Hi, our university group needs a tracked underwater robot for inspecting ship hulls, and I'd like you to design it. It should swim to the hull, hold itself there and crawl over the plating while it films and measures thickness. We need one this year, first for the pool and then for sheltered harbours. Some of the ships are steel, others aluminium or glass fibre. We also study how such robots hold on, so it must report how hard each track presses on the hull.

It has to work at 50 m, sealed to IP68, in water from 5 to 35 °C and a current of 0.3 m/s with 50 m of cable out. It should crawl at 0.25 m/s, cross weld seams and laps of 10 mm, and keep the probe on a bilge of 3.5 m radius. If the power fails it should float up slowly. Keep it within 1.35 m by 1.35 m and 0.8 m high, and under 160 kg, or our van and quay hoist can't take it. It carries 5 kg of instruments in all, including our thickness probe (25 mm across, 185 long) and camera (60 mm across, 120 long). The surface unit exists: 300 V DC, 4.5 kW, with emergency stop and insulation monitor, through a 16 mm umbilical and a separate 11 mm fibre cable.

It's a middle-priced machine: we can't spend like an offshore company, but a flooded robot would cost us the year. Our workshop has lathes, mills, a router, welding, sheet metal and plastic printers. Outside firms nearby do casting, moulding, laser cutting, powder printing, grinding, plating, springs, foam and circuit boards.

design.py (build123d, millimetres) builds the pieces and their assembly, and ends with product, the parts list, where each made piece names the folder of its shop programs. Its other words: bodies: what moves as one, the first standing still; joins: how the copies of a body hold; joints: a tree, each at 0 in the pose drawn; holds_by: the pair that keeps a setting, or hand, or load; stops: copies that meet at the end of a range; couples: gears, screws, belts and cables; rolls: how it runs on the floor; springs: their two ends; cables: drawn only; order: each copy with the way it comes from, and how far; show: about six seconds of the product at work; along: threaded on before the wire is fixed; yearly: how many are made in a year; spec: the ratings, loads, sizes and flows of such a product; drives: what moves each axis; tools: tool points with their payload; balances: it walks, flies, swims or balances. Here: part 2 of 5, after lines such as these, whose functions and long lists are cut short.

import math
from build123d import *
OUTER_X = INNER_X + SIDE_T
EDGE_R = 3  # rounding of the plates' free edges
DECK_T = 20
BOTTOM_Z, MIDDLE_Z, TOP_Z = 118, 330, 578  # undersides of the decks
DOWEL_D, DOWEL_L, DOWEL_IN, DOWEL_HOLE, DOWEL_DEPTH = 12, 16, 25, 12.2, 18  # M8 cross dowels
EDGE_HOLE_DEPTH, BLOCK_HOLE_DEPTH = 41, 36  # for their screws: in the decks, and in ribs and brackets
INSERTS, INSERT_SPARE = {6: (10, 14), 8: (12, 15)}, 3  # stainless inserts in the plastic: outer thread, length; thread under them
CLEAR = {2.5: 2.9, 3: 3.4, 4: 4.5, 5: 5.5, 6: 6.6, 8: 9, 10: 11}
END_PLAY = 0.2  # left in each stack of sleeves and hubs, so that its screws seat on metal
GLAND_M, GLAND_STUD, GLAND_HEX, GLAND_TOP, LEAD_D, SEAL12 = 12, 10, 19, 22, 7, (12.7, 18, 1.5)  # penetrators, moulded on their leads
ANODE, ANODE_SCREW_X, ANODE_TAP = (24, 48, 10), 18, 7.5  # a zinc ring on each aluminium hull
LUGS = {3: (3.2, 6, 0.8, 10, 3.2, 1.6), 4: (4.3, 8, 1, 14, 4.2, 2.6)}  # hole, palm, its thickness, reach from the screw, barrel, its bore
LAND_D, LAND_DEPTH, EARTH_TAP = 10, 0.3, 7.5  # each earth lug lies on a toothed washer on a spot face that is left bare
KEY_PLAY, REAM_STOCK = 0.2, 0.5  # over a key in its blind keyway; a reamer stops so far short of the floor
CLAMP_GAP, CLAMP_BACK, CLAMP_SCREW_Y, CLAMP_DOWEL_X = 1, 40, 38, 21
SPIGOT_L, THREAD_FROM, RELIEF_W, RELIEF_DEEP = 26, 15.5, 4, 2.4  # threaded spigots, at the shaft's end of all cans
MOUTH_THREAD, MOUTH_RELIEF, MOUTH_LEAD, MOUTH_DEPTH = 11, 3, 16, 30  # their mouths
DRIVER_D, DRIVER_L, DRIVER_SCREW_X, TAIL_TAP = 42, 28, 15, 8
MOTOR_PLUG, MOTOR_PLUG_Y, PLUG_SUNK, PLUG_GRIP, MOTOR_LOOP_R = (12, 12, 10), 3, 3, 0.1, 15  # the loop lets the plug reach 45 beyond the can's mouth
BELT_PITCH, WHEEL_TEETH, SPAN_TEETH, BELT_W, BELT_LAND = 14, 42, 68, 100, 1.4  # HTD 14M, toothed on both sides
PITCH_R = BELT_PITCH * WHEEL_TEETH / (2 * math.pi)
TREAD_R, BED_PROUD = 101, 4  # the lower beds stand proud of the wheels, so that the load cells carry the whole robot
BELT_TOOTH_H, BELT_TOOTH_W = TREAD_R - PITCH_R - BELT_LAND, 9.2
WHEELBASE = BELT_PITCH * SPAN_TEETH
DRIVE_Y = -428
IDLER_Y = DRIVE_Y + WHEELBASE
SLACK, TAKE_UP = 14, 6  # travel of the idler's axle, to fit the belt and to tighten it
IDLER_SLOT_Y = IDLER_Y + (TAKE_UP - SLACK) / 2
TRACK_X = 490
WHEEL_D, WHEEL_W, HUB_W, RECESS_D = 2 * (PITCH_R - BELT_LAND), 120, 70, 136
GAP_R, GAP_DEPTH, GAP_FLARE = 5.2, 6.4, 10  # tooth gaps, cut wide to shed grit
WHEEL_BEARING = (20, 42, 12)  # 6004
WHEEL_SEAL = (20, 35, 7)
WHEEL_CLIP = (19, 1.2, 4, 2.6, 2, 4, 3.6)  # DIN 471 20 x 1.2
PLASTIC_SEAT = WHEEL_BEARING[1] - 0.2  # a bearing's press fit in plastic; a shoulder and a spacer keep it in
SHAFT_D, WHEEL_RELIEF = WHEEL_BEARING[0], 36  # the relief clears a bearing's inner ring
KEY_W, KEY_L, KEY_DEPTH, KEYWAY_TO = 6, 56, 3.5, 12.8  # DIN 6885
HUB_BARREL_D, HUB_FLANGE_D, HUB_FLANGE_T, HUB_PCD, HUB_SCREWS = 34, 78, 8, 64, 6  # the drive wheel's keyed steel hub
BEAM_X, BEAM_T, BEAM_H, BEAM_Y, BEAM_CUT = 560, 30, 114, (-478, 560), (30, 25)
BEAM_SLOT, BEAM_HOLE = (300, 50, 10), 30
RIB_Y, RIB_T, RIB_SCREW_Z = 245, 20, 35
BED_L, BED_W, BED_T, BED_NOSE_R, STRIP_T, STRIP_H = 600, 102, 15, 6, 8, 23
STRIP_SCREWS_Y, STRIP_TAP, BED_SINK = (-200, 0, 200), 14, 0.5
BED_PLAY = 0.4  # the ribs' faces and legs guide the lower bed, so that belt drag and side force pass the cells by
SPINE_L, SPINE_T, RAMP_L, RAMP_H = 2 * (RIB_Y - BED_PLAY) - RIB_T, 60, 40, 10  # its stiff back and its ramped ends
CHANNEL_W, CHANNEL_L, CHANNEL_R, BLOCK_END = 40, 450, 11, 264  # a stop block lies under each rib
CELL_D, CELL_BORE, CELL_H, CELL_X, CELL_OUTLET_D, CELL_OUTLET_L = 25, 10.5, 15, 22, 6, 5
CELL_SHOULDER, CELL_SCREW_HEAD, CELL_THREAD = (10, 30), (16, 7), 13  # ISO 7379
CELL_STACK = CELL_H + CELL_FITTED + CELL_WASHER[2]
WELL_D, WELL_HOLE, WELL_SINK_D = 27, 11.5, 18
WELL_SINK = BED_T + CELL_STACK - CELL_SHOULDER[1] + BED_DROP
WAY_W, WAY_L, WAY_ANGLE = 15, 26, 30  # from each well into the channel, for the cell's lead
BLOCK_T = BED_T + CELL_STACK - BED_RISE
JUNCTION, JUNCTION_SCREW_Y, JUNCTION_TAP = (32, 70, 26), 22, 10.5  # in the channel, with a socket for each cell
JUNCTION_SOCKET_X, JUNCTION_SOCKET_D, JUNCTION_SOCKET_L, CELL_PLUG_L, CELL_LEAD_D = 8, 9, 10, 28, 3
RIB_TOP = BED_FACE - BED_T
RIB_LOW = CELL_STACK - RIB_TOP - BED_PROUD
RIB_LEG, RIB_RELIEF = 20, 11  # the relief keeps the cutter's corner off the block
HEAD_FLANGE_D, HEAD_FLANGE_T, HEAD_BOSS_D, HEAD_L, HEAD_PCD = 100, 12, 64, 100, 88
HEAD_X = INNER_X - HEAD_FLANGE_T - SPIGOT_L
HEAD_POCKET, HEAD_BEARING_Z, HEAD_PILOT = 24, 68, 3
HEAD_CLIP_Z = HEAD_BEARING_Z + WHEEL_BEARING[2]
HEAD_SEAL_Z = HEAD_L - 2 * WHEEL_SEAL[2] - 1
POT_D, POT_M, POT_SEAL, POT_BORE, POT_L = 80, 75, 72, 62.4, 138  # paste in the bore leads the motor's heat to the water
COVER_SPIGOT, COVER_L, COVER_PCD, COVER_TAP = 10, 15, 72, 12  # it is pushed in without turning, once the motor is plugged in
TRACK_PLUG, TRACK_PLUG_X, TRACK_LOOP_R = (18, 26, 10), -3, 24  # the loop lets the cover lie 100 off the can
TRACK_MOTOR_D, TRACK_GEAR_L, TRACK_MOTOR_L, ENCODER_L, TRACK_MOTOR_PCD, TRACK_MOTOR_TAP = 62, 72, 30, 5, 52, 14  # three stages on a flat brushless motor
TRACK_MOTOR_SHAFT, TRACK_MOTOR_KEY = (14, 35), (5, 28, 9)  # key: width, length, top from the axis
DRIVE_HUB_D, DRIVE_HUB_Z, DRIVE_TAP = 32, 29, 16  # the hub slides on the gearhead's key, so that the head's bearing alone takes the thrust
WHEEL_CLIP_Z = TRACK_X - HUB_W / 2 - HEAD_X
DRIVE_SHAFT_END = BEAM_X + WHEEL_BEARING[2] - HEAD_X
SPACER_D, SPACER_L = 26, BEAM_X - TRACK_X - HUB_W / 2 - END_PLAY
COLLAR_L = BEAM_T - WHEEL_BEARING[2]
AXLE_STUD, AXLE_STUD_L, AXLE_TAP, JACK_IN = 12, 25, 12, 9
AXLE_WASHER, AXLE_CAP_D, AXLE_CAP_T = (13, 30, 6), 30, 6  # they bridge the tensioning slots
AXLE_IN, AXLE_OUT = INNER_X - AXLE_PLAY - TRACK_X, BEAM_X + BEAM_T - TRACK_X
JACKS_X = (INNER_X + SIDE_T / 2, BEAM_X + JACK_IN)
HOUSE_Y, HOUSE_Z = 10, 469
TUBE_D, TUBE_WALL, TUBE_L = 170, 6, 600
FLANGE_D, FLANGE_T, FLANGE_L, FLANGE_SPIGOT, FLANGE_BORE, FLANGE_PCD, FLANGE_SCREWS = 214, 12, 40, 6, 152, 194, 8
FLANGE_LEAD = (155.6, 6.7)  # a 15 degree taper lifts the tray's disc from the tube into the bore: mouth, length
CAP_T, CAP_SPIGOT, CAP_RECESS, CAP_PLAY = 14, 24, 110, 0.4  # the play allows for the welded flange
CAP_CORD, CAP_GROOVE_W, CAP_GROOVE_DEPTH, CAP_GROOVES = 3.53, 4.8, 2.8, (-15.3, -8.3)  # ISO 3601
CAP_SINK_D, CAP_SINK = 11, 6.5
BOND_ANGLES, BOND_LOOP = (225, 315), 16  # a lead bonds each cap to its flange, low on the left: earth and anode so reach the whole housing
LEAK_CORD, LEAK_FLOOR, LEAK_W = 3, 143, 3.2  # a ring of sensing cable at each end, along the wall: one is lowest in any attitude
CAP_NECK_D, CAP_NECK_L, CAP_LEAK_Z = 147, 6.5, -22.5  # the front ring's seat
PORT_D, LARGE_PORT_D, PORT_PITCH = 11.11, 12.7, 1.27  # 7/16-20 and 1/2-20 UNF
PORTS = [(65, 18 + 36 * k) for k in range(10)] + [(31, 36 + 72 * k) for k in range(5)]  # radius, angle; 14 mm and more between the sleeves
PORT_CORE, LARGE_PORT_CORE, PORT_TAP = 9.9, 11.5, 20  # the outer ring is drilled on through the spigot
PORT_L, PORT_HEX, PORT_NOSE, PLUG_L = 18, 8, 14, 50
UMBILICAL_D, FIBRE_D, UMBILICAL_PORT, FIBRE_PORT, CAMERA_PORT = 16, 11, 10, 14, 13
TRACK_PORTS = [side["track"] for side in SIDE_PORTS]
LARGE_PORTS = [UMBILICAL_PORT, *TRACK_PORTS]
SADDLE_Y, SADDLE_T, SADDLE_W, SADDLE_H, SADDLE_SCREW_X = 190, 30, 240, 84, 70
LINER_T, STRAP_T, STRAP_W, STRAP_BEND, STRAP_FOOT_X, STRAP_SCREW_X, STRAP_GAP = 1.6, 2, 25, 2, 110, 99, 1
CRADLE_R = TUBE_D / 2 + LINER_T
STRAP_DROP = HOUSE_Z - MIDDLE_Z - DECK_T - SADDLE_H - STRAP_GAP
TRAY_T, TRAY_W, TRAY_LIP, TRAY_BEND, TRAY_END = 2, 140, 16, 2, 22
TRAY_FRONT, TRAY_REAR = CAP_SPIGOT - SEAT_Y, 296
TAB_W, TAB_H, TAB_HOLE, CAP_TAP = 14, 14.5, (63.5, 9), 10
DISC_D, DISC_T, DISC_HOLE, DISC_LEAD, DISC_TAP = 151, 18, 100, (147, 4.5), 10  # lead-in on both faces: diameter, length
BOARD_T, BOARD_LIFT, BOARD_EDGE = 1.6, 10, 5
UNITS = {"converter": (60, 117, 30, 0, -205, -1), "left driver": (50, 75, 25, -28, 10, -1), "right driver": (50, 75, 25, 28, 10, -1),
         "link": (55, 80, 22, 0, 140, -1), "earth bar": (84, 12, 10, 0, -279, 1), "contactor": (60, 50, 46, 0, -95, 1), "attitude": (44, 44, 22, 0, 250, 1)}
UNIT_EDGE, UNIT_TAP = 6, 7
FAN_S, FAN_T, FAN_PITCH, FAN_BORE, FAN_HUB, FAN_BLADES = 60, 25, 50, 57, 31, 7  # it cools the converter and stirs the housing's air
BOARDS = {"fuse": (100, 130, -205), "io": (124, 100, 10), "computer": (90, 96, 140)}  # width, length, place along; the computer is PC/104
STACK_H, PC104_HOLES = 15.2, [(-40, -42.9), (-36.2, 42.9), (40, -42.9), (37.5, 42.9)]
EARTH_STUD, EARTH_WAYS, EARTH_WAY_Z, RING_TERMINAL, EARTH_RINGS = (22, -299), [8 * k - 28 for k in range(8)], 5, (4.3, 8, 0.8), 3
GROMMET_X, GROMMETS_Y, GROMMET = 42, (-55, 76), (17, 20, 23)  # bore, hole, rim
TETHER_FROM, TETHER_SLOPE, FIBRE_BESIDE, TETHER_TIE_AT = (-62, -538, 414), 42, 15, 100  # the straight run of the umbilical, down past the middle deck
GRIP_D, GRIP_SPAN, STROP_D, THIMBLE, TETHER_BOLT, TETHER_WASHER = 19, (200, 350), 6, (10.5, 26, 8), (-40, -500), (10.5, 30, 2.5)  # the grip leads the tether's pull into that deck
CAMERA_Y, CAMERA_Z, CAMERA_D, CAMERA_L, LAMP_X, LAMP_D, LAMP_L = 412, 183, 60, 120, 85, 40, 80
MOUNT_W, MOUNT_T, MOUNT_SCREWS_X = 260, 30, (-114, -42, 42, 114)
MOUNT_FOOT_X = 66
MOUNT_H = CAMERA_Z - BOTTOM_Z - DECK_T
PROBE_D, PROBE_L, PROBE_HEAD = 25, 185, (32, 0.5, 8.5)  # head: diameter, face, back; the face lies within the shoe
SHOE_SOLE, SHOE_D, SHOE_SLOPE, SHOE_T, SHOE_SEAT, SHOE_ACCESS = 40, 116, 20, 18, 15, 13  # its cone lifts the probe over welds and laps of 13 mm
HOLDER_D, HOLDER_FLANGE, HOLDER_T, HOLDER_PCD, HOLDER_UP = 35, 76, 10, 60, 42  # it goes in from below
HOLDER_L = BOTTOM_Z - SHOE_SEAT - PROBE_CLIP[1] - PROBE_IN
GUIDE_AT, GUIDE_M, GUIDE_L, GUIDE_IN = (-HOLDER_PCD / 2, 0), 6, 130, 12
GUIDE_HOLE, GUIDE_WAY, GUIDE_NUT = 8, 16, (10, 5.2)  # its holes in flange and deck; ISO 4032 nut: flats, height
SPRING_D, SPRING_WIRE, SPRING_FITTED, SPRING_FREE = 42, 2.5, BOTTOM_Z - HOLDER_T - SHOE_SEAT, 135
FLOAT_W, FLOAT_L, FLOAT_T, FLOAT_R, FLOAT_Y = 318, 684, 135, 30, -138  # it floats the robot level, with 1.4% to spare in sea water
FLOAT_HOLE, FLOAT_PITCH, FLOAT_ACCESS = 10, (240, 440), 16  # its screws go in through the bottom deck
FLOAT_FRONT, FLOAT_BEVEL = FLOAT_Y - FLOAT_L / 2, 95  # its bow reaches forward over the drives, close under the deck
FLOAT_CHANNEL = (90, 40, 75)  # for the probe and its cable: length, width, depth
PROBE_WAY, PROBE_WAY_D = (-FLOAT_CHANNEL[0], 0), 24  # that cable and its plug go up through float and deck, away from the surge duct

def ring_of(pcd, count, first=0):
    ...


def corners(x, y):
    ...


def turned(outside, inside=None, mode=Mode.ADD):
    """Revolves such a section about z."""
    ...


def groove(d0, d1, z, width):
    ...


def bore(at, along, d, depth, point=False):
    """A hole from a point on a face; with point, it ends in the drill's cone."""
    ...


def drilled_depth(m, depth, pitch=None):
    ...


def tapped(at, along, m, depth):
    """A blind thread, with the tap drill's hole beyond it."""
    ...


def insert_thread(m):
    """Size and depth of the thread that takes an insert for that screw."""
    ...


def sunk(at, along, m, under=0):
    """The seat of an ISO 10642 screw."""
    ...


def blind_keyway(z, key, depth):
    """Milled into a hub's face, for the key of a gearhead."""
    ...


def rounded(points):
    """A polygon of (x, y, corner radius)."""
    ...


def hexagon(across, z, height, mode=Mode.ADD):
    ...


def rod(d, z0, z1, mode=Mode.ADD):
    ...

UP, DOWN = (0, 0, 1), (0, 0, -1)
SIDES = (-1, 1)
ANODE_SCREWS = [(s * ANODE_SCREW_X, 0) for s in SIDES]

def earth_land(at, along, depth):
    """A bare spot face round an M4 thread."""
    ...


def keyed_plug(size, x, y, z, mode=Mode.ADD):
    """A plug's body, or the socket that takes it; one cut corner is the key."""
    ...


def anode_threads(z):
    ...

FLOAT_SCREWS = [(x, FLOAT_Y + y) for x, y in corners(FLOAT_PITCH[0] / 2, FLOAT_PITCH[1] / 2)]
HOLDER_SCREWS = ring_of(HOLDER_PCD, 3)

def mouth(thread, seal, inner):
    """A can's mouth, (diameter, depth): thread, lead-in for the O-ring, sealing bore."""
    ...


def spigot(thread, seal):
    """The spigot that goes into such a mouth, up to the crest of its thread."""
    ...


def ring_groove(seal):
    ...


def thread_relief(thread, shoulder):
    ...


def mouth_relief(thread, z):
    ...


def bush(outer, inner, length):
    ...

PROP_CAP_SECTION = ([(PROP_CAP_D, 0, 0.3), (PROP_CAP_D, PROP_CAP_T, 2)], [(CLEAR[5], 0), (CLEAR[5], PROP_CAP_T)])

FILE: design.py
def make_propeller_cap():
    with BuildPart() as cap:
        turned(*PROP_CAP_SECTION)
    return cap.part


# ================================================================ track
HEAD_FACE, HEAD_THROAT = SPIGOT_L + HEAD_FLANGE_T, 28
HEAD_SECTION = (spigot(POT_M, POT_SEAL) + [(POT_M, SPIGOT_L), (HEAD_FLANGE_D, SPIGOT_L, 0.5), (HEAD_FLANGE_D, HEAD_FACE, 0.5), (HEAD_BOSS_D, HEAD_FACE), (HEAD_BOSS_D, HEAD_L, 0.8)],
                [(TRACK_MOTOR_D + 1, 0, 0.5), (TRACK_MOTOR_D + 1, HEAD_POCKET), (WHEEL_BEARING[1], HEAD_POCKET, 0.5), (WHEEL_BEARING[1], HEAD_CLIP_Z), (WHEEL_RELIEF, HEAD_CLIP_Z),
                 (WHEEL_RELIEF, HEAD_CLIP_Z + 3), (HEAD_THROAT, HEAD_CLIP_Z + 3), (HEAD_THROAT, HEAD_SEAL_Z), (WHEEL_SEAL[1], HEAD_SEAL_Z), (WHEEL_SEAL[1], HEAD_L, 0.8)])
HEAD_GROOVES = [ring_groove(POT_SEAL), thread_relief(POT_M, SPIGOT_L)]
HEAD_SCREWS, TRACK_MOTOR_SCREWS = ring_of(HEAD_PCD, 4, 45), ring_of(TRACK_MOTOR_PCD, 4)


def make_drive_head():
    with BuildPart() as head:
        turned(*HEAD_SECTION)
        for cut in HEAD_GROOVES:
            groove(*cut)
        for x, y in HEAD_SCREWS:
            bore((x, y, SPIGOT_L), UP, 6, HEAD_FLANGE_T)
        for x, y in TRACK_MOTOR_SCREWS:
            bore((x, y, HEAD_POCKET), UP, CLEAR[5], HEAD_L)
    return head.part


POT_SECTION = ([(POT_D, 0, 0.5), (POT_D, POT_L, 0.5)], mouth(POT_M, POT_SEAL, POT_BORE) + [(POT_BORE, POT_L - 2), (POT_BORE + 1.4, POT_L)])
POT_RELIEF = mouth_relief(POT_M, MOUTH_THREAD)
COVER_SECTION = ([(POT_BORE - 0.1, 0, 0.8), (POT_BORE - 0.1, COVER_SPIGOT), (POT_D, COVER_SPIGOT, 0.5), (POT_D, COVER_L, 0.5)], [(GLAND_M, 0), (GLAND_M, COVER_L)])
COVER_SCREWS = ring_of(COVER_PCD, 4, 45)


def make_drive_can():
    with BuildPart() as can:
        turned(*POT_SECTION)
        groove(*POT_RELIEF)
        for x, y in COVER_SCREWS:
            tapped((x, y, POT_L), DOWN, 4, COVER_TAP)
    return can.part


def make_drive_cover():
    with BuildPart() as cover:
        turned(*COVER_SECTION)
        groove(*ring_groove(POT_BORE))
        anode_threads(COVER_L)
        for x, y in COVER_SCREWS:
            bore((x, y, COVER_SPIGOT), UP, CLEAR[4], COVER_L)
    return cover.part


DRIVE_SLEEVE_SECTION = bush(WHEEL_BEARING[1] - 0.1, WHEEL_RELIEF, HEAD_BEARING_Z - HEAD_POCKET - HEAD_PILOT - END_PLAY)


def make_drive_sleeve():
    with BuildPart() as sleeve:
        turned(*DRIVE_SLEEVE_SECTION)
    return sleeve.part


DRIVE_SOCKET, DRIVE_KEYWAY_L = 31.5, 30
DRIVE_SHAFT_OUTSIDE = [(DRIVE_HUB_D, DRIVE_HUB_Z, 0.5), (DRIVE_HUB_D, HEAD_BEARING_Z - 1), (SPACER_D, HEAD_BEARING_Z - 1), (SPACER_D, HEAD_BEARING_Z),
                       (SHAFT_D, HEAD_BEARING_Z), (SHAFT_D, DRIVE_SHAFT_END - 3), (17.7, DRIVE_SHAFT_END)]
CLIP_SLOT = WHEEL_CLIP[1] + 0.1
DRIVE_SHAFT_GROOVES = [(WHEEL_CLIP[0], SHAFT_D, z, CLIP_SLOT) for z in (HEAD_CLIP_Z, WHEEL_CLIP_Z - WHEEL_CLIP[1])]
KEY_Z = TRACK_X - HEAD_X


def make_drive_shaft():
    with BuildPart() as shaft:
        turned(DRIVE_SHAFT_OUTSIDE)
        for cut in DRIVE_SHAFT_GROOVES:
            groove(*cut)
        bore((0, 0, DRIVE_HUB_Z), UP, TRACK_MOTOR_SHAFT[0] - REAM_STOCK, DRIVE_SOCKET, point=True)
        bore((0, 0, DRIVE_HUB_Z), UP, TRACK_MOTOR_SHAFT[0], DRIVE_SOCKET - REAM_STOCK)
        tapped((0, 0, DRIVE_SHAFT_END), DOWN, 8, DRIVE_TAP)
        with BuildSketch(Plane.YZ.offset(SHAFT_D / 2 - KEY_DEPTH)):
            with Locations((0, KEY_Z)):
                SlotOverall(KEY_L, KEY_W, rotation=90)
        extrude(amount=KEY_W, mode=Mode.SUBTRACT)
        blind_keyway(DRIVE_HUB_Z, TRACK_MOTOR_KEY, DRIVE_KEYWAY_L)
    return shaft.part


AXLE_COLLAR = HUB_W / 2 - WHEEL_BEARING[2]
AXLE_OUTSIDE = [(AXLE_STUD, AXLE_IN - AXLE_STUD_L, 1.2), (AXLE_STUD, AXLE_IN), (SHAFT_D, AXLE_IN, 0.8), (SHAFT_D, -AXLE_COLLAR), (SPACER_D, -AXLE_COLLAR),
                (SPACER_D, AXLE_COLLAR), (SHAFT_D, AXLE_COLLAR), (SHAFT_D, AXLE_OUT, 0.8)]
AXLE_RELIEF = (9.4, AXLE_STUD, AXLE_IN - 3, 3)


def make_idler_axle():
    with BuildPart() as axle:
        turned(AXLE_OUTSIDE)
        groove(*AXLE_RELIEF)
        tapped((0, 0, AXLE_OUT), DOWN, 6, AXLE_TAP)
        for x in JACKS_X:
            bore((0, -SHAFT_D, x - TRACK_X), (0, 1, 0), 6, 2 * SHAFT_D)
    return axle.part


SPACER_SECTION = bush(SPACER_D, SHAFT_D + 0.2, SPACER_L)
COLLAR_SECTION = bush(SPACER_D, CLEAR[8], COLLAR_L)
AXLE_CAP_SECTION = bush(AXLE_CAP_D, CLEAR[6], AXLE_CAP_T)


def make_wheel_spacer():
    with BuildPart() as spacer:
        turned(*SPACER_SECTION)
    return spacer.part


def make_end_collar():
    with BuildPart() as collar:
        turned(*COLLAR_SECTION)
    return collar.part


def make_axle_cap():
    with BuildPart() as cap:
        turned(*AXLE_CAP_SECTION)
    return cap.part


HUB_SHOULDER, HUB_HOLES = HUB_FLANGE_T - HUB_W / 2, ring_of(HUB_PCD, HUB_SCREWS, 30)
WHEEL_HUB_SECTION = ([(HUB_FLANGE_D, -HUB_W / 2, 0.5), (HUB_FLANGE_D, HUB_SHOULDER, 0.5), (HUB_BARREL_D - 0.1, HUB_SHOULDER), (HUB_BARREL_D - 0.1, HUB_W / 2, 0.8)],
                     [(SHAFT_D, -HUB_W / 2, 0.5), (SHAFT_D, HUB_W / 2, 0.5)])


def make_wheel_hub():
    with BuildPart() as hub:
        turned(*WHEEL_HUB_SECTION)
        Box(KEYWAY_TO, KEY_W, HUB_W, align=(Align.MIN, Align.CENTER, Align.CENTER), mode=Mode.SUBTRACT)
        for x, y in HUB_HOLES:
            bore((x, y, HUB_SHOULDER), DOWN, 6, HUB_FLANGE_T)
    return hub.part


def wheel_section(hub):
    """hub: the bore between the two recesses."""
    return ([(WHEEL_D, -WHEEL_W / 2), (WHEEL_D, WHEEL_W / 2)], [(RECESS_D, -WHEEL_W / 2, 1.5), (RECESS_D, -HUB_W / 2), *hub, (RECESS_D, HUB_W / 2), (RECESS_D, WHEEL_W / 2, 1.5)])


DRIVE_WHEEL_SECTION = wheel_section([(HUB_FLANGE_D + 1, -HUB_W / 2, 0.5), (HUB_FLANGE_D + 1, HUB_SHOULDER), (HUB_BARREL_D, HUB_SHOULDER, 0.8), (HUB_BARREL_D, HUB_W / 2, 0.5)])
IDLER_WHEEL_SECTION = wheel_section([(PLASTIC_SEAT, -HUB_W / 2, 0.8), (PLASTIC_SEAT, -AXLE_COLLAR), (WHEEL_RELIEF, -AXLE_COLLAR), (WHEEL_RELIEF, AXLE_COLLAR), (PLASTIC_SEAT, AXLE_COLLAR), (PLASTIC_SEAT, HUB_W / 2, 0.8)])
GAP_CENTRE = WHEEL_D / 2 - GAP_DEPTH + GAP_R


def tooth_gaps():
    sin, cos = math.sin(math.radians(GAP_FLARE)), math.cos(math.radians(GAP_FLARE))
    root = [(GAP_CENTRE - GAP_R * sin, s * GAP_R * cos) for s in SIDES]
    rim = [(x + GAP_R * cos, y + math.copysign(GAP_R * sin, y)) for x, y in root]
    with BuildSketch() as gap:
        with BuildLine():
            ThreePointArc(root[0], (GAP_CENTRE - GAP_R, 0), root[1])
            Polyline(root[1], rim[1], rim[0], root[0])
        make_face()
    with BuildSketch() as gaps:
        with PolarLocations(0, WHEEL_TEETH):
            add(gap.sketch)
    extrude(gaps.sketch, WHEEL_W, both=True, mode=Mode.SUBTRACT)


def make_drive_wheel():
    with BuildPart() as wheel:
        turned(*DRIVE_WHEEL_SECTION)
        tooth_gaps()
        for x, y in HUB_HOLES:
            bore((x, y, HUB_W / 2), DOWN, CLEAR[6], HUB_W)
    return wheel.part


def make_idler_wheel():
    with BuildPart() as wheel:
        turned(*IDLER_WHEEL_SECTION)
        tooth_gaps()
    return wheel.part


def make_track_belt():
    """The drive wheel turns about z at the origin, the idler at x = WHEELBASE; the lower run dips under its bed."""
    def at(run, out):
        turn = math.pi * PITCH_R
        half, run = divmod(run % (2 * (WHEELBASE + turn)), WHEELBASE + turn)
        angle = max(run - WHEELBASE, 0) / PITCH_R
        x, y = min(run, WHEELBASE) + (PITCH_R + out) * math.sin(angle), (PITCH_R + out) * math.cos(angle)
        flat = BED_L / 2 - RAMP_L
        dip = BED_PROUD * max(0, min(1, x / (IDLER_Y - flat), (WHEELBASE - x) / (-DRIVE_Y - flat)))
        return (WHEELBASE - x, -y - dip) if half else (x, y)

    with BuildPart() as belt:
        with BuildSketch():
            for side, mode in ((1, Mode.ADD), (-1, Mode.SUBTRACT)):
                land, tip = side * BELT_LAND, side * (BELT_LAND + BELT_TOOTH_H)
                with BuildLine(mode=Mode.PRIVATE) as teeth:
                    add([edge for run in range(0, (2 * SPAN_TEETH + WHEEL_TEETH) * BELT_PITCH, BELT_PITCH) for edge in (
                        Edge.make_three_point_arc(at(run - BELT_TOOTH_W / 2, land), at(run, tip), at(run + BELT_TOOTH_W / 2, land)),
                        Edge.make_line(at(run + BELT_TOOTH_W / 2, land), at(run + BELT_PITCH - BELT_TOOTH_W / 2, land)))])
                make_face(teeth.edges(), mode=mode)
        extrude(amount=BELT_W / 2, both=True)
    return belt.part


def make_track_beam():
    """x along the robot, z outward from the inner face."""
    (front, rear), (run, drop), half = BEAM_Y, BEAM_CUT, BEAM_H / 2
    upper = [(rear, half - drop), (rear - run, half), (front + run, half), (front, half - drop)]
    with BuildPart() as beam:
        with BuildSketch():
            Polygon(*upper, *[(x, -y) for x, y in upper[::-1]], align=None)
            RectangleRounded(*BEAM_SLOT, mode=Mode.SUBTRACT)
            with Locations((IDLER_SLOT_Y, 0)):
                SlotCenterToCenter(SLACK + TAKE_UP, SHAFT_D + 0.2, mode=Mode.SUBTRACT)
            with Locations(*corners(RIB_Y, RIB_SCREW_Z)):
                Circle(CLEAR[8] / 2, mode=Mode.SUBTRACT)
        extrude(amount=BEAM_T)
        bore((DRIVE_Y, 0, 0), UP, BEAM_HOLE, BEAM_T)
        bore((DRIVE_Y, 0, 0), UP, WHEEL_RELIEF, WHEEL_BEARING[2] + 1)
        bore((DRIVE_Y, 0, 0), UP, PLASTIC_SEAT, WHEEL_BEARING[2])
        bore((rear, 0, JACK_IN), (-1, 0, 0), CLEAR[6], rear - IDLER_Y)
    return beam.part


RIB_HALF = (BEAM_X - OUTER_X) / 2
RIB_DOWELS = corners(RIB_HALF - DOWEL_IN, RIB_SCREW_Z)


def make_track_rib():
    """x across the track, y up from the axles; its legs straddle the lower bed's stop block."""
    span = BED_W + 2 * BED_PLAY
    with BuildPart() as rib:
        with BuildSketch():
            with Locations((0, RIB_TOP)):
                Rectangle(2 * RIB_HALF, RIB_TOP - RIB_LOW + RIB_LEG, align=(Align.CENTER, Align.MAX))
            with Locations((0, RIB_LOW - RIB_RELIEF / 2)):
                SlotCenterToCenter(span, RIB_RELIEF, mode=Mode.SUBTRACT)
                Rectangle(span, RIB_LEG, align=(Align.CENTER, Align.MAX), mode=Mode.SUBTRACT)
        extrude(amount=RIB_T / 2, both=True)
        for x, y in RIB_DOWELS:
            side = math.copysign(1, x)
            bore((x, y, RIB_T / 2), DOWN, DOWEL_HOLE, DOWEL_DEPTH)
            bore((side * RIB_HALF, y, 0), (-side, 0, 0), CLEAR[8], BLOCK_HOLE_DEPTH, point=True)
        tapped((0, RIB_TOP, 0), (0, -1, 0), *insert_thread(6))
        for s in SIDES:
            tapped((s * CELL_X, RIB_LOW, 0), (0, 1, 0), *insert_thread(8))
    return rib.part


BED_SCREWS, CELL_SCREWS = [(0, s * RIB_Y) for s in SIDES], corners(CELL_X, RIB_Y)
JUNCTION_SCREWS = [(0, s * JUNCTION_SCREW_Y) for s in SIDES]


def cell_way(x, y):
    """The way in which the lead leaves a cell that lies at x, y on its bed."""
    return Vector(-math.copysign(math.sin(math.radians(WAY_ANGLE)), x), -math.copysign(math.cos(math.radians(WAY_ANGLE)), y))


def cell_ways():
    return [SlotCenterPoint(Vector(place) + cell_way(*place) * WAY_L / 2, place, WAY_W, mode=Mode.PRIVATE) for place in CELL_SCREWS]


def strip_threads():
    for s in SIDES:
        for y in STRIP_SCREWS_Y:
            tapped((s * BED_W / 2, y, -BED_T / 2), (-s, 0, 0), 4, STRIP_TAP)


def make_slide_bed():
    """The belt's upper run slides on z = 0."""
    with BuildPart() as bed:
        Box(BED_W, BED_L, BED_T, align=(Align.CENTER, Align.CENTER, Align.MAX))
        fillet(bed.edges().filter_by(Axis.X).group_by(Axis.Z)[-1], BED_NOSE_R)
        for x, y in BED_SCREWS:
            bore((x, y, 0), DOWN, CLEAR[6], BED_T)
            sunk((x, y, 0), DOWN, 6, BED_SINK)
        strip_threads()
    return bed.part


def make_load_bed():
    """The belt's lower run slides on z = 0; the load cells' leads and their junction lie in the spine's channel."""
    half = [(BED_L / 2 - RAMP_L, 0), (BED_L / 2, -RAMP_H), (BED_L / 2, -BED_T), (BLOCK_END, -BED_T), (BLOCK_END, -BLOCK_T), (SPINE_L / 2, -BLOCK_T), (SPINE_L / 2, -SPINE_T)]
    ways = cell_ways()
    with BuildPart() as bed:
        with BuildSketch(Plane.YZ):
            Polygon(*half[::-1], *[(-y, z) for y, z in half], align=None)
        extrude(amount=BED_W / 2, both=True)
        with BuildSketch(Plane.XY.offset(-BED_T)):
            RectangleRounded(CHANNEL_W, CHANNEL_L, CHANNEL_R)
            add(ways)
            with Locations(*CELL_SCREWS):
                Circle(WELL_D / 2)
        extrude(amount=-SPINE_T, mode=Mode.SUBTRACT)
        for x, y in CELL_SCREWS:
            bore((x, y, 0), DOWN, WELL_HOLE, BED_T)
            bore((x, y, 0), DOWN, WELL_SINK_D, WELL_SINK)
        for x, y in JUNCTION_SCREWS:
            tapped((x, y, -BED_T), UP, 4, JUNCTION_TAP)
        strip_threads()
    return bed.part


def make_guide_strip():
    """x along the bed, y up from the bed's back."""
    with BuildPart() as strip:
        with BuildSketch():
            with Locations((0, STRIP_H / 2)):
                RectangleRounded(BED_L, STRIP_H, EDGE_R)
            with Locations(*[(x, BED_T / 2) for x in STRIP_SCREWS_Y]):
                Circle(CLEAR[4] / 2, mode=Mode.SUBTRACT)
        extrude(amount=STRIP_T / 2, both=True)
    return strip.part


# ================================================================ electronics housing
def make_housing_tube():
    with BuildPart() as tube:
        with BuildSketch():
            Circle(TUBE_D / 2)
            Circle(TUBE_D / 2 - TUBE_WALL, mode=Mode.SUBTRACT)
        extrude(amount=TUBE_L / 2, both=True)
    return tube.part


FLANGE_PILOT = TUBE_D - 2 * TUBE_WALL - 0.4
FLANGE_SECTION = ([(FLANGE_PILOT, -FLANGE_L - FLANGE_SPIGOT, 0.5), (FLANGE_PILOT, -FLANGE_L), (TUBE_D, -FLANGE_L, 1.5), (TUBE_D, -FLANGE_T), (FLANGE_D, -FLANGE_T, 0.8), (FLANGE_D, 0, 0.5)],
                  [(FLANGE_LEAD[0], -FLANGE_L - FLANGE_SPIGOT), (FLANGE_BORE, FLANGE_LEAD[1] - FLANGE_L - FLANGE_SPIGOT), (FLANGE_BORE, -3), (FLANGE_BORE + 1.6, 0)])
FLANGE_HOLES = ring_of(FLANGE_PCD, FLANGE_SCREWS, 22.5)
FRONT_BOND, REAR_BOND = [ring_of(FLANGE_PCD, 1, angle)[0] for angle in BOND_ANGLES]


def make_housing_flange():
    with BuildPart() as flange:
        turned(*FLANGE_SECTION)
        for x, y in FLANGE_HOLES:
            bore((x, y, 0), DOWN, 6, FLANGE_T)
        earth_land((*FRONT_BOND, -FLANGE_T), UP, EARTH_TAP)
    return flange.part


CAP_RIM, CAP_INSIDE = [(FLANGE_BORE - CAP_PLAY, 0), (FLANGE_D, 0, 0.5), (FLANGE_D, CAP_T, 1.5)], [(CAP_RECESS, -CAP_SPIGOT, 0.5), (CAP_RECESS, 0), (0, 0), (0, CAP_T)]
REAR_CAP_SECTION = ([(FLANGE_BORE - CAP_PLAY, -CAP_SPIGOT, 1), *CAP_RIM], CAP_INSIDE)
FRONT_CAP_SECTION = ([(CAP_NECK_D, -CAP_SPIGOT, 0.3), (CAP_NECK_D, CAP_NECK_L - CAP_SPIGOT), (FLANGE_BORE - CAP_PLAY, CAP_NECK_L - CAP_SPIGOT, 0.8), *CAP_RIM], CAP_INSIDE)
CAP_LEAK_GROOVE = (LEAK_FLOOR, CAP_NECK_D, CAP_LEAK_Z, LEAK_W)
JACKING_HOLES = ring_of(FLANGE_PCD, 2)  # two of a cap's own screws push it off its O-rings here
CAP_RING_GROOVES = [(FLANGE_BORE - 2 * CAP_GROOVE_DEPTH, FLANGE_BORE, z, CAP_GROOVE_W) for z in CAP_GROOVES]
PORT_PLACES = [(r * math.cos(math.radians(a)), r * math.sin(math.radians(a))) for r, a in PORTS]
OUTER_PORTS = [place for place, (r, _) in zip(PORT_PLACES, PORTS) if 2 * r > CAP_RECESS]
TAB_HOLES = [(s * TAB_HOLE[0], TAB_HOLE[1]) for s in SIDES]


def cap_blank(section, bond):
    turned(*section)
    earth_land((*bond, CAP_T), DOWN, EARTH_TAP)
    for cut in CAP_RING_GROOVES:
        groove(*cut)
    for x, y in FLANGE_HOLES:
        bore((x, y, 0), UP, CLEAR[6], CAP_T)
        bore((x, y, CAP_T), DOWN, CAP_SINK_D, CAP_SINK)
    for x, y in JACKING_HOLES:
        bore((x, y, 0), UP, 6, CAP_T)


def make_front_cap():
    with BuildPart() as cap:
        cap_blank(FRONT_CAP_SECTION, FRONT_BOND)
        earth_land((0, 0, 0), UP, EARTH_TAP)
        groove(*CAP_LEAK_GROOVE)
        for port, (x, y) in enumerate(PORT_PLACES):
            bore((x, y, CAP_T), DOWN, LARGE_PORT_D if port in LARGE_PORTS else PORT_D, PORT_TAP)
        for port in TRACK_PORTS:
            bore((*PORT_PLACES[port], CAP_T), DOWN, LARGE_PORT_CORE, drilled_depth(LARGE_PORT_D, PORT_TAP, PORT_PITCH), point=True)
        for x, y in OUTER_PORTS:
            bore((x, y, 0), DOWN, PORT_CORE, CAP_SPIGOT)
        for x, y in TAB_HOLES:
            tapped((x, y, -CAP_SPIGOT), UP, 4, CAP_TAP)
    return cap.part


def make_rear_cap():
    with BuildPart() as cap:
        cap_blank(REAR_CAP_SECTION, REAR_BOND)
        bore((0, 0, 0), UP, GLAND_M, CAP_T)  # vent and test port
        anode_threads(CAP_T)
    return cap.part


CRADLE_Z = HOUSE_Z - MIDDLE_Z - DECK_T


def make_housing_saddle():
    """x across, y up from the deck."""
    with BuildPart() as saddle:
        with BuildSketch():
            Rectangle(SADDLE_W, SADDLE_H, align=(Align.CENTER, Align.MIN))
            with Locations((0, CRADLE_Z)):
                Circle(CRADLE_R, mode=Mode.SUBTRACT)
        extrude(amount=SADDLE_T / 2, both=True)
        for s in SIDES:
            tapped((s * SADDLE_SCREW_X, 0, 0), (0, 1, 0), *insert_thread(8))
            tapped((s * STRAP_SCREW_X, SADDLE_H, 0), (0, -1, 0), *insert_thread(6))
    return saddle.part


def make_housing_strap():
    """About the tube's axis, y up."""
    r, foot = CRADLE_R, -STRAP_DROP
    outer = rounded([(0, 0, 0), (0, foot, 0), (STRAP_FOOT_X, foot, 0), (STRAP_FOOT_X, foot + STRAP_T, 0), (r + STRAP_T, foot + STRAP_T, STRAP_BEND), (r + STRAP_T, 0, 0)])
    inner = rounded([(0, 0, 0), (0, foot - 1, 0), (STRAP_FOOT_X, foot - 1, 0), (STRAP_FOOT_X, foot, 0), (r, foot, STRAP_BEND + STRAP_T), (r, 0, 0)])
    with BuildPart() as strap:
        with BuildSketch():
            Circle(r + STRAP_T)
            Circle(r, mode=Mode.SUBTRACT)
            Rectangle(4 * r, 2 * r, align=(Align.CENTER, Align.MAX), mode=Mode.SUBTRACT)
            add(outer)
            add(inner, mode=Mode.SUBTRACT)
            mirror(about=Plane.YZ)
        extrude(amount=STRAP_W / 2, both=True)
        for s in SIDES:
            bore((s * STRAP_SCREW_X, foot, 0), (0, 1, 0), CLEAR[6], STRAP_T)
    return strap.part


def unit_holes(name):
    """Two screws, on a diagonal, hold each unit."""
    w, length = UNITS[name][:2]
    return [(s * (w / 2 - UNIT_EDGE), s * (length / 2 - UNIT_EDGE)) for s in SIDES]

def board_holes(name):
    w, length = BOARDS[name][:2]
    return PC104_HOLES if name == "computer" else corners(w / 2 - BOARD_EDGE, length / 2 - BOARD_EDGE)


def unit_screws(name):
    x, y, side = UNITS[name][3:]
    return [(x + side * u, y + v) for u, v in unit_holes(name)]


STANDOFFS = [(x, y + BOARDS[name][2]) for name in BOARDS for x, y in board_holes(name)]
STANDOFF_D = 4.2
GROMMETS = [(s * GROMMET_X, y) for y in GROMMETS_Y for s in SIDES]
TRAY_HOLES = [(*p, STANDOFF_D) for p in STANDOFFS] + [(*p, CLEAR[3]) for name in UNITS for p in unit_screws(name)] + [(*EARTH_STUD, CLEAR[4])] + [(*p, GROMMET[1]) for p in GROMMETS]
TRAY_FLAT = TRAY_W / 2 - TRAY_T - TRAY_BEND
TAB_ROOT = TRAY_T + TRAY_BEND


def angle_section(leg):
    """A bend and its leg: it leaves the origin toward +x with the sheet under y = 0, and turns up."""
    with BuildSketch() as section:
        with Locations((0, TRAY_BEND)):
            Circle(TAB_ROOT)
            Circle(TRAY_BEND, mode=Mode.SUBTRACT)
            Rectangle(TAB_ROOT, TAB_ROOT, align=(Align.MIN, Align.MAX), mode=Mode.INTERSECT)
        with Locations((TRAY_BEND, TRAY_BEND)):
            Rectangle(TRAY_T, leg - TRAY_BEND, align=Align.MIN)
    return section.sketch


def tray_floor():
    """The flat part, with reliefs beside the bends."""
    length = TRAY_REAR - TRAY_FRONT - 2 * TAB_ROOT
    with BuildSketch() as floor:
        with Locations((0, (TRAY_FRONT + TRAY_REAR) / 2)):
            Rectangle(TRAY_W, length)
            with GridLocations(TRAY_W, 0, 2, 1):
                Rectangle(2 * TAB_ROOT, length - 2 * TRAY_END + 8, mode=Mode.SUBTRACT)
            with GridLocations(0, length, 1, 2):
                Rectangle(TRAY_W - 2 * TAB_W, 2 * TAB_ROOT, mode=Mode.SUBTRACT)
        for x, y, d in TRAY_HOLES:
            with Locations((x, y)):
                Circle(d / 2, mode=Mode.SUBTRACT)
    return floor.sketch


def make_tray():
    """Its top face is z = 0, on the housing's axis; the lips bend down and the four tabs up."""
    front, rear = TRAY_FRONT + TAB_ROOT, TRAY_REAR - TAB_ROOT
    floor, lip, tab = tray_floor(), angle_section(TRAY_LIP - TRAY_T), angle_section(TAB_H)
    with BuildPart() as tray:
        extrude(floor, -TRAY_T)
        for s in SIDES:
            root = Plane((s * TRAY_FLAT, (front + rear) / 2, -TRAY_T), x_dir=(s, 0, 0), z_dir=(0, s, 0))
            extrude(root * lip, (rear - front) / 2 - TRAY_END, both=True)
            for y, way in ((front, -1), (rear, 1)):
                extrude(Plane((s * (TRAY_W - TAB_W) / 2, y, 0), x_dir=(0, way, 0), z_dir=(way, 0, 0)) * tab, TAB_W / 2, both=True)
                bore((s * TAB_HOLE[0], y, TAB_HOLE[1]), (0, way, 0), CLEAR[4], TAB_ROOT)
    return tray.part


DISC_SECTION = ([(DISC_LEAD[0], 0), (DISC_D, DISC_LEAD[1]), (DISC_D, DISC_T - DISC_LEAD[1]), (DISC_LEAD[0], DISC_T)], [(DISC_HOLE, 0, 1), (DISC_HOLE, DISC_T)])
DISC_GROOVE = (LEAK_FLOOR, DISC_D, (DISC_T - LEAK_W) / 2, LEAK_W)
DISC_SCREWS = [(x, -y) for x, y in TAB_HOLES]
DISC_WAY, DISC_WAY_D = (0, (2 - LEAK_FLOOR) / 2), 4  # for the rear ring's lead


def make_tray_disc():
    with BuildPart() as disc:
        turned(*DISC_SECTION)
        groove(*DISC_GROOVE)
        for x, y in DISC_SCREWS:
            tapped((x, y, 0), UP, 4, DISC_TAP)
        bore((*DISC_WAY, 0), UP, DISC_WAY_D, DISC_T)
    return disc.part


def bare_board(name):
    with BuildSketch() as outline:
        Rectangle(*BOARDS[name][:2])
        with Locations(*board_holes(name)):
            Circle(1.6, mode=Mode.SUBTRACT)
    return outline.sketch


def make_fuse_board():
    outline = bare_board("fuse")
    with BuildPart() as board:
        extrude(outline, BOARD_T)
    return board.part


def make_io_board():
    outline = bare_board("io")
    with BuildPart() as board:
        extrude(outline, BOARD_T)
    return board.part


# ================================================================ sensor mounts and float
def mount_half(gap):
    """Half of the clamp for camera and lamps: y runs from its back to the split."""
    with BuildSketch() as outline:
        Rectangle(MOUNT_W, MOUNT_H - gap, align=(Align.CENTER, Align.MIN))
        for x, d in ((0, CAMERA_D), (-LAMP_X, LAMP_D), (LAMP_X, LAMP_D)):
            with Locations((x, MOUNT_H)):
                Circle(d / 2, mode=Mode.SUBTRACT)
    return outline.sketch


def make_camera_clamp():
    outline = mount_half(CLAMP_GAP)
    with BuildPart() as clamp:
        extrude(outline, MOUNT_T / 2, both=True)
        for x in MOUNT_SCREWS_X:
            bore((x, 0, 0), (0, 1, 0), CLEAR[6], MOUNT_H)
    return clamp.part


def make_camera_saddle():
    outline = mount_half(CLAMP_GAP)
    with BuildPart() as saddle:
        extrude(outline, MOUNT_T / 2, both=True)
        for x in MOUNT_SCREWS_X:
            tapped((x, MOUNT_H - CLAMP_GAP, 0), (0, -1, 0), *insert_thread(6))
        for s in SIDES:
            tapped((s * MOUNT_FOOT_X, 0, 0), (0, 1, 0), *insert_thread(6))
    return saddle.part


HOLDER_SECTION = ([(HOLDER_D, -HOLDER_L, 1), (HOLDER_D, -HOLDER_T), (HOLDER_FLANGE, -HOLDER_T, 1), (HOLDER_FLANGE, 0, 0.5), (HOLDER_D, 0), (HOLDER_D, HOLDER_UP, 1)],
                  [(PROBE_D + 0.2, -HOLDER_L, 0.5), (PROBE_D + 0.2, HOLDER_UP, 0.5)])


def make_probe_holder():
    """z = 0 is the underside of the deck."""
    with BuildPart() as holder:
        turned(*HOLDER_SECTION)
        for x, y in HOLDER_SCREWS:
            bore((x, y, 0), DOWN, CLEAR[6], HOLDER_T)
        bore((*GUIDE_AT, 0), DOWN, GUIDE_HOLE, HOLDER_T)
    return holder.part


SHOE_RISE = (SHOE_D - SHOE_SOLE) / 2 * math.tan(math.radians(SHOE_SLOPE))
SHOE_SECTION = ([(SHOE_SOLE, 0), (SHOE_D, SHOE_RISE), (SHOE_D, SHOE_T, 0.5)],
                [(PROBE_HEAD[0] + 0.2, 0, 0.5), (PROBE_HEAD[0] + 0.2, PROBE_HEAD[2]), (PROBE_D + 0.1, PROBE_HEAD[2], 0.5), (PROBE_D + 0.1, SHOE_SEAT), (SPRING_D + 1, SHOE_SEAT), (SPRING_D + 1, SHOE_T, 0.5)])


def make_probe_shoe():
    """A driver reaches the holder's screws through its holes."""
    with BuildPart() as shoe:
        turned(*SHOE_SECTION)
        for x, y in HOLDER_SCREWS:
            bore((x, y, 0), UP, SHOE_ACCESS, SHOE_T)
        bore((*GUIDE_AT, 0), UP, GUIDE_M, SHOE_T)
    return shoe.part


def make_probe_spring():
    with BuildPart() as spring:
        rod(SPRING_D, 0, SPRING_FITTED)
        rod(SPRING_D - 2 * SPRING_WIRE, 0, SPRING_FITTED, Mode.SUBTRACT)
    return spring.part


def make_float():
    length, width, depth = FLOAT_CHANNEL
    with BuildPart() as block:
        with BuildSketch():
            with Locations((0, FLOAT_Y)):
                RectangleRounded(FLOAT_W, FLOAT_L, FLOAT_R)
            with Locations(*FLOAT_SCREWS):
                Circle(FLOAT_HOLE / 2, mode=Mode.SUBTRACT)
        extrude(amount=FLOAT_T)
        with BuildSketch(Plane.YZ):
            Polygon((FLOAT_FRONT, 0), (FLOAT_FRONT + FLOAT_BEVEL, 0), (FLOAT_FRONT, FLOAT_BEVEL), align=None)
        extrude(amount=FLOAT_W, both=True, mode=Mode.SUBTRACT)
        with BuildSketch():
            with Locations((-length / 2, 0)):
                SlotCenterToCenter(length, width)
        extrude(amount=depth, mode=Mode.SUBTRACT)
        bore((*PROBE_WAY, 0), UP, PROBE_WAY_D, FLOAT_T)
    return block.part


# ================================================================ bought parts
SOCKET_HEAD = {3: (5.5, 2.5), 4: (7, 3), 5: (8.5, 4), 6: (10, 5), 8: (13, 6)}  # ISO 4762: head, key
WASHER = {6: (6.4, 12, 1.6), 8: (8.4, 16, 1.6)}  # ISO 7089
WASHER_T = 1.6


def cap_screw(m, length):
    head, key = SOCKET_HEAD[m]
    with BuildPart() as screw:
        turned([(m, -length, 0.1 * m), (m, 0), (head, 0), (head, m, 0.08 * m)])
        hexagon(key, 0.45 * m, m, Mode.SUBTRACT)
    return screw.part


def button_screw(m, length, head):
    with BuildPart() as screw:
        turned([(m, -length, 0.1 * m), (m, 0), (head, 0), (head, 0.1 * m), (1.4 * m, 0.35 * m), (0.8 * m, 0.55 * m)])
        hexagon(0.625 * m, 0.2 * m, m, Mode.SUBTRACT)
    return screw.part


def sunk_screw(m, length):
    with BuildPart() as screw:
        turned([(m, -length, 0.1 * m), (m, -0.62 * m), (2.24 * m, 0)])
        hexagon(0.625 * m, -0.45 * m, m, Mode.SUBTRACT)
    return screw.part


def shoulder_screw():
    """The shoulder seats on z = 0."""
    (d, length), (head, high) = CELL_SHOULDER, CELL_SCREW_HEAD
    with BuildPart() as screw:
        turned([(8, -CELL_THREAD, 0.8), (8, 0), (d, 0, 0.3), (d, length), (head, length), (head, length + high, 0.6)])
        hexagon(5, length + high - 4.2, high, Mode.SUBTRACT)
    return screw.part


def ring_lug(m):
    """The lead leaves along +x."""
    hole, palm, thick, reach, barrel, lead = LUGS[m]
    with BuildPart() as lug:
        with BuildSketch():
            Circle(palm / 2)
            Rectangle(reach / 2 + 1, barrel - 1, align=(Align.MIN, Align.CENTER))
            Circle(hole / 2, mode=Mode.SUBTRACT)
        extrude(amount=thick)
        with BuildSketch(Plane.YZ.offset(reach / 2)):
            with Locations((0, barrel / 2 - 0.1)):
                Circle(barrel / 2)
        extrude(amount=reach / 2)
        bore(lug_mouth(m), (-1, 0, 0), lead, reach / 2 - 1.5)
    return lug.part


def lug_mouth(m, beyond=0):
    return LUGS[m][3] + beyond, 0, LUGS[m][4] / 2 - 0.1


def washer(inner, outer, thick):
    with BuildPart() as ring:
        turned([(outer, 0), (outer, thick)], [(inner, 0), (inner, thick)])
    return ring.part


def plain_nut(m, across, height):
    with BuildPart() as nut:
        hexagon(across, 0, height)
        rod(m, 0, height, Mode.SUBTRACT)
    return nut.part


def lock_nut(m, across, metal, height):
    with BuildPart() as nut:
        hexagon(across, 0, metal)
        rod(0.94 * across, metal, height)
        rod(m, 0, height, Mode.SUBTRACT)
    return nut.part


def pin(d, length):
    with BuildPart() as dowel:
        turned([(d, 0, 0.3), (d, length, 0.3)])
    return dowel.part


def cross_dowel():
    with BuildPart() as dowel:
        rod(DOWEL_D, -DOWEL_L, 0)
        bore((-DOWEL_D, 0, -DOWEL_L / 2), (1, 0, 0), 8, 2 * DOWEL_D)
        Box(DOWEL_D, 1.5, 3, mode=Mode.SUBTRACT)
    return dowel.part


def threaded_insert(m):
    outer, length = INSERTS[m]
    with BuildPart() as insert:
        turned([(outer, -length, 1), (outer, 0)], [(m, -length), (m, 0)])
        Box(outer, 1.5, 3, mode=Mode.SUBTRACT)
    return insert.part


def disc_stack(disc, count, fitted):
    """Single discs, face to face."""
    inner, outer, thick = disc
    pair = 2 * fitted / count
    dish = pair / 2 - thick
    rims = [(d, k * pair + z) for k in range(count // 2) for d, z in ((outer, thick), (inner + 2, thick + dish), (outer, pair - thick))]
    with BuildPart() as stack:
        turned([(outer, 0), *rims, (outer, fitted)], [(inner, 0), (inner, fitted)])
    return stack.part


def bearing_rings(d, outer, width):
    race, shield = d + 0.32 * (outer - d), outer - 0.3 * (outer - d)
    with BuildPart() as ring:
        turned([(outer, 0), (outer, width)], [(shield, 0), (shield, 0.3), (race + 0.2, 0.3), (race + 0.2, width - 0.3), (shield, width - 0.3), (shield, width)])
    return washer(d, race, width), ring.part


def lip_seal(d, outer, width):
    h = outer - d
    case = [(d + 0.22 * h, 0), (d + 0.93 * h, 0), (outer, 0.1 * width), (outer, 0.9 * width), (d + 0.93 * h, width)]
    lip = [(d + 0.3 * h, 0.3 * width), (d, 0.72 * width), (d + 0.25 * h, 0.95 * width), (d + 0.45 * h, 0.8 * width), (d + 0.45 * h, 0.3 * width), (d + 0.74 * h, 0.3 * width), (d + 0.74 * h, width)]
    with BuildPart() as seal:
        turned(case, lip)
    return seal.part


def o_ring(inner, cord):
    with BuildPart() as ring:
        Torus((inner + cord) / 2, cord / 2)
    return ring.part


def circlip(seat, thick, lug, back, hole, wide, gap):
    inner, across = seat / 2, (gap + wide) / 2
    with BuildPart() as ring:
        with BuildSketch():
            with Locations((0, 0.2 * back)):
                Circle(inner + 0.8 * back)
            with Locations((-across, -0.6 * inner), (across, -0.6 * inner)):
                Rectangle(wide, inner + lug, align=(Align.CENTER, Align.MAX))
            Circle(inner + lug, mode=Mode.INTERSECT)
            Circle(inner, mode=Mode.SUBTRACT)
            Rectangle(gap, inner + 2 * lug, align=(Align.CENTER, Align.MAX), mode=Mode.SUBTRACT)
            with Locations(*[(s * across, -math.sqrt((inner + lug - hole) ** 2 - across**2)) for s in SIDES]):
                Circle(hole / 2, mode=Mode.SUBTRACT)
        extrude(amount=thick)
    return ring.part


def parallel_key():
    with BuildPart() as key:
        with BuildSketch(Plane.YZ):
            SlotOverall(KEY_L, KEY_W, rotation=90)
        extrude(amount=KEY_W)
    return key.part


def gland():
    with BuildPart() as body:
        turned([(GLAND_M, -GLAND_STUD), (GLAND_M, 6), (16, 6), (16, 14), (LEAD_D + 3, GLAND_TOP)])
        hexagon(GLAND_HEX, 0, 6)
        rod(LEAD_D, -GLAND_STUD, GLAND_TOP, Mode.SUBTRACT)
    return body.part


def zinc_anode():
    with BuildPart() as ring:
        add(washer(*ANODE))
        for x, y in ANODE_SCREWS:
            bore((x, y, 0), UP, CLEAR[4], ANODE[2])
    return ring.part


def grommet():
    inner, hole, rim = GROMMET
    with BuildPart() as ring:
        turned([(rim, -TRAY_T - 2, 1), (rim, -TRAY_T), (hole, -TRAY_T), (hole, 0), (rim, 0), (rim, 2, 1)], [(inner, -TRAY_T - 2), (inner, 2)])
    return ring.part


def flange_bolt(m, length):
    with BuildPart() as bolt:
        turned([(m, -length, 0.1 * m), (m, 0), (18, 0), (18, 1.2), (13, 2.5)])
        hexagon(13, 1.2, 6.9)
    return bolt.part


def hexagon_bolt(m, length, across, height):
    with BuildPart() as bolt:
        turned([(m, -length, 0.1 * m), (m, 0)])
        hexagon(across, 0, height)
    return bolt.part


def vent_plug():
    with BuildPart() as plug:
        turned([(GLAND_M, -12, 1), (GLAND_M, 0), (17, 0), (17, 3, 0.5)])
        hexagon(6, -4, 7, Mode.SUBTRACT)
    return plug.part


def gearhead(d, length, pilot, pilot_h, shaft, screws, m, depth):
    """Its face is z = 0 and the shaft points up."""
    with BuildPart() as case:
        turned([(d, -length), (d, 0, 0.5), (pilot, 0), (pilot, pilot_h)], [(0, -length), (0, -10), (shaft + 6.2, -10), (shaft + 6.2, -6.8), (shaft + 0.1, -6.8), (shaft + 0.1, pilot_h)])
        for x, y in screws:
            bore((x, y, 0), DOWN, m, depth)
    return case.part


def motor_case(d, length):
    with BuildPart() as case:
        turned([(d - 6, -length), (d - 6, 4 - length), (d, 4 - length, 0.8), (d, 0)])
    return case.part


def track_encoder():
    """The socket on its back takes the motor's phases and Hall sensors too."""
    with BuildPart() as case:
        turned([(44, -ENCODER_L, 0.8), (44, 0)])
        keyed_plug((*TRACK_PLUG[:2], PLUG_SUNK), TRACK_PLUG_X, 0, -ENCODER_L, Mode.SUBTRACT)
    return case.part


def elbow_plug(size):
    """Its lead leaves along +x; it is a little tight in its socket."""
    wide, long, high = size
    with BuildPart() as plug:
        keyed_plug((wide + PLUG_GRIP, long + PLUG_GRIP, high), 0, 0, 0)
    return plug.part


def motor_shaft(size, key):
    """A gearhead's output, on the flange of its planet carrier."""
    (d, length), (wide, run, top) = size, key
    with BuildPart() as shaft:
        turned([(d + 6, -9.9), (d + 6, -6.9), (d, -6.9), (d, length, 0.5)])
        with BuildSketch(Plane.YZ):
            with Locations((0, length - 1 - run / 2)):
                SlotOverall(run, wide, rotation=90)
        extrude(amount=top)
    return shaft.part


def thruster_driver():
    with BuildPart() as driver:
        turned([(DRIVER_D, 0), (DRIVER_D, DRIVER_L, 1)])
        for s in SIDES:
            bore((s * DRIVER_SCREW_X, 0, 0), UP, CLEAR[3], DRIVER_L)
            bore((s * DRIVER_SCREW_X, 0, DRIVER_L), DOWN, 7, 4)
        keyed_plug(MOTOR_PLUG, 0, MOTOR_PLUG_Y, DRIVER_L - PLUG_SUNK, Mode.SUBTRACT)
    return driver.part


def load_cell():
    """Its base is z = 0, the springs bear on the ring below, and the lead leaves along +x."""
    with BuildPart() as cell:
        with BuildSketch(Plane.YZ.offset(CELL_D / 2 - 2)):
            with Locations((0, -CELL_H / 2)):
                Circle(CELL_OUTLET_D / 2)
        extrude(amount=CELL_OUTLET_L + 2)
        turned([(CELL_D - 3, -CELL_H), (CELL_D - 3, 1 - CELL_H), (CELL_D, 1 - CELL_H), (CELL_D, 0, 0.5)], [(CELL_BORE, -CELL_H, 0.3), (CELL_BORE, 0)])
    return cell.part


JUNCTION_SOCKETS = [Plane((x, y, CELL_STACK - CELL_H / 2), z_dir=(0, y, 0)).location for x, y in corners(JUNCTION_SOCKET_X, JUNCTION[1] / 2)]


def cell_junction():
    """Potted; its own lead leaves from the middle of the top."""
    with BuildPart() as box:
        Box(*JUNCTION, align=(Align.CENTER, Align.CENTER, Align.MIN))
        chamfer(box.edges().filter_by(Axis.Z), 2)
        with Locations(*JUNCTION_SOCKETS):
            Cylinder(JUNCTION_SOCKET_D / 2, JUNCTION_SOCKET_L, align=(Align.CENTER, Align.CENTER, Align.MIN))
        for x, y in JUNCTION_SCREWS:
            bore((x, y, 0), UP, CLEAR[4], JUNCTION[2])
    return box.part


def cell_plug():
    with BuildPart() as plug:
        turned([(JUNCTION_SOCKET_D + 4, 1), (JUNCTION_SOCKET_D + 4, 16, 1), (CELL_LEAD_D + 4, 16), (CELL_LEAD_D + 2, CELL_PLUG_L)],
               [(JUNCTION_SOCKET_D - 0.2, 1), (JUNCTION_SOCKET_D - 0.2, JUNCTION_SOCKET_L), (CELL_LEAD_D, JUNCTION_SOCKET_L), (CELL_LEAD_D, CELL_PLUG_L)])
    return plug.part


def bulkhead(thread, across, way):
    with BuildPart() as socket:
        rod(thread, -PORT_L, 0)
        hexagon(across, 0, PORT_HEX)
        rod(across - 1, PORT_HEX, PORT_HEX + PORT_NOSE)
        bore((0, 0, -PORT_L), UP, way, PORT_L)
    return socket.part


def cable_plug(across, lead):
    """Moulded on its lead, with a locking sleeve; z = 0 is the socket's hexagon."""
    with BuildPart() as plug:
        turned([(across + 5, 1), (across + 5, 26, 1.5), (lead + 4, 26), (lead + 4, 36), (lead + 2, PLUG_L)], [(across - 1.4, 1), (across - 1.4, PORT_NOSE), (lead, PORT_NOSE), (lead, PLUG_L)])
    return plug.part


def line_connector():
    """A mated pair, moulded on the lead, under one locking sleeve."""
    half = [(21, 16, 1.5), (LEAD_D + 5, 16), (LEAD_D + 2, 28)]
    with BuildPart() as pair:
        turned([(d, -z, *edge) for d, z, *edge in half[::-1]] + half, [(LEAD_D, -28), (LEAD_D, 28)])
    return pair.part


def along_tether(run, beside=0):
    slope = math.radians(TETHER_SLOPE)
    return Vector(TETHER_FROM) + Vector(run * math.cos(slope), -beside, -run * math.sin(slope))


THIMBLE_AT = Vector(*TETHER_BOLT, MIDDLE_Z - TETHER_WASHER[2] - THIMBLE[2] / 2)


def tether_grip():
    """A woven stocking round the umbilical, and its strop; the origin is the middle of the thimble."""
    start, end = [along_tether(run) - THIMBLE_AT for run in GRIP_SPAN]
    way = (end - start).normalized()
    level = Vector(start.X, start.Y).normalized()
    strop = [level * (THIMBLE[1] - STROP_D) / 2, level * THIMBLE[1], start + way * STROP_D + Vector(0, (UMBILICAL_D + STROP_D + 1) / 2)]
    with BuildPart() as grip:
        rod(THIMBLE[1], -THIMBLE[2] / 2, THIMBLE[2] / 2)
        for a, b, d in ((*strop[:2], STROP_D), (*strop[1:], STROP_D), (start, end, GRIP_D)):
            with Locations(Plane((a + b) / 2, z_dir=b - a)):
                Cylinder(d / 2, (b - a).length)
        with Locations(strop[1]):
            Sphere(THIMBLE[2] / 2)
        bore(start, way, UMBILICAL_D, (end - start).length)
        rod(THIMBLE[0], -THIMBLE[2], THIMBLE[2], Mode.SUBTRACT)
    return grip.part


def earth_bar():
    w, length, h = UNITS["earth bar"][:3]
    with BuildPart() as bar:
        Box(w, length, h, align=(Align.CENTER, Align.CENTER, Align.MIN))
        for x in EARTH_WAYS:
            with Locations((x, 0, h + 1.5)):
                Cylinder(3, 3)
            with Locations((x, 0, h + 3)):
                Box(1, 6, 2, mode=Mode.SUBTRACT)
            bore((x, -length / 2, EARTH_WAY_Z), (0, 1, 0), 4, length - 2)
        for x, y in unit_holes("earth bar"):
            bore((x, y, 0), UP, 3, UNIT_TAP)
    return bar.part


def tray_unit(name, fins=0):
    """A cased module: base on z = 0, terminals at its -y end."""
    w, length, h = UNITS[name][:3]
    with BuildPart() as case:
        Box(w, length, h, align=(Align.CENTER, Align.CENTER, Align.MIN))
        chamfer(case.edges().filter_by(Axis.Z), 2)
        with Locations((0, -length / 2, h)):
            Box(w, 20, h - 4, mode=Mode.SUBTRACT)
        if fins:
            with Locations((0, 0, h)):
                with GridLocations(w / (fins + 1), 0, fins, 1):
                    Box(3, length, 12, mode=Mode.SUBTRACT)
        for x, y in unit_holes(name):
            bore((x, y, 0), UP, 3, UNIT_TAP)
    return case.part


FAN_SCREWS, FAN_TAP = corners(FAN_PITCH / 2, FAN_PITCH / 2), 8


def converter():
    """Its heat sink takes the fan."""
    length, h = UNITS["converter"][1:3]
    with BuildPart() as case:
        add(tray_unit("converter"))
        with Locations((0, 10, h)):
            with GridLocations(6.5, 0, 6, 1):
                Box(4.5, length, h, mode=Mode.SUBTRACT)
        for x, y in FAN_SCREWS:
            bore((x, y, h), DOWN, 4, FAN_TAP)
    return case.part
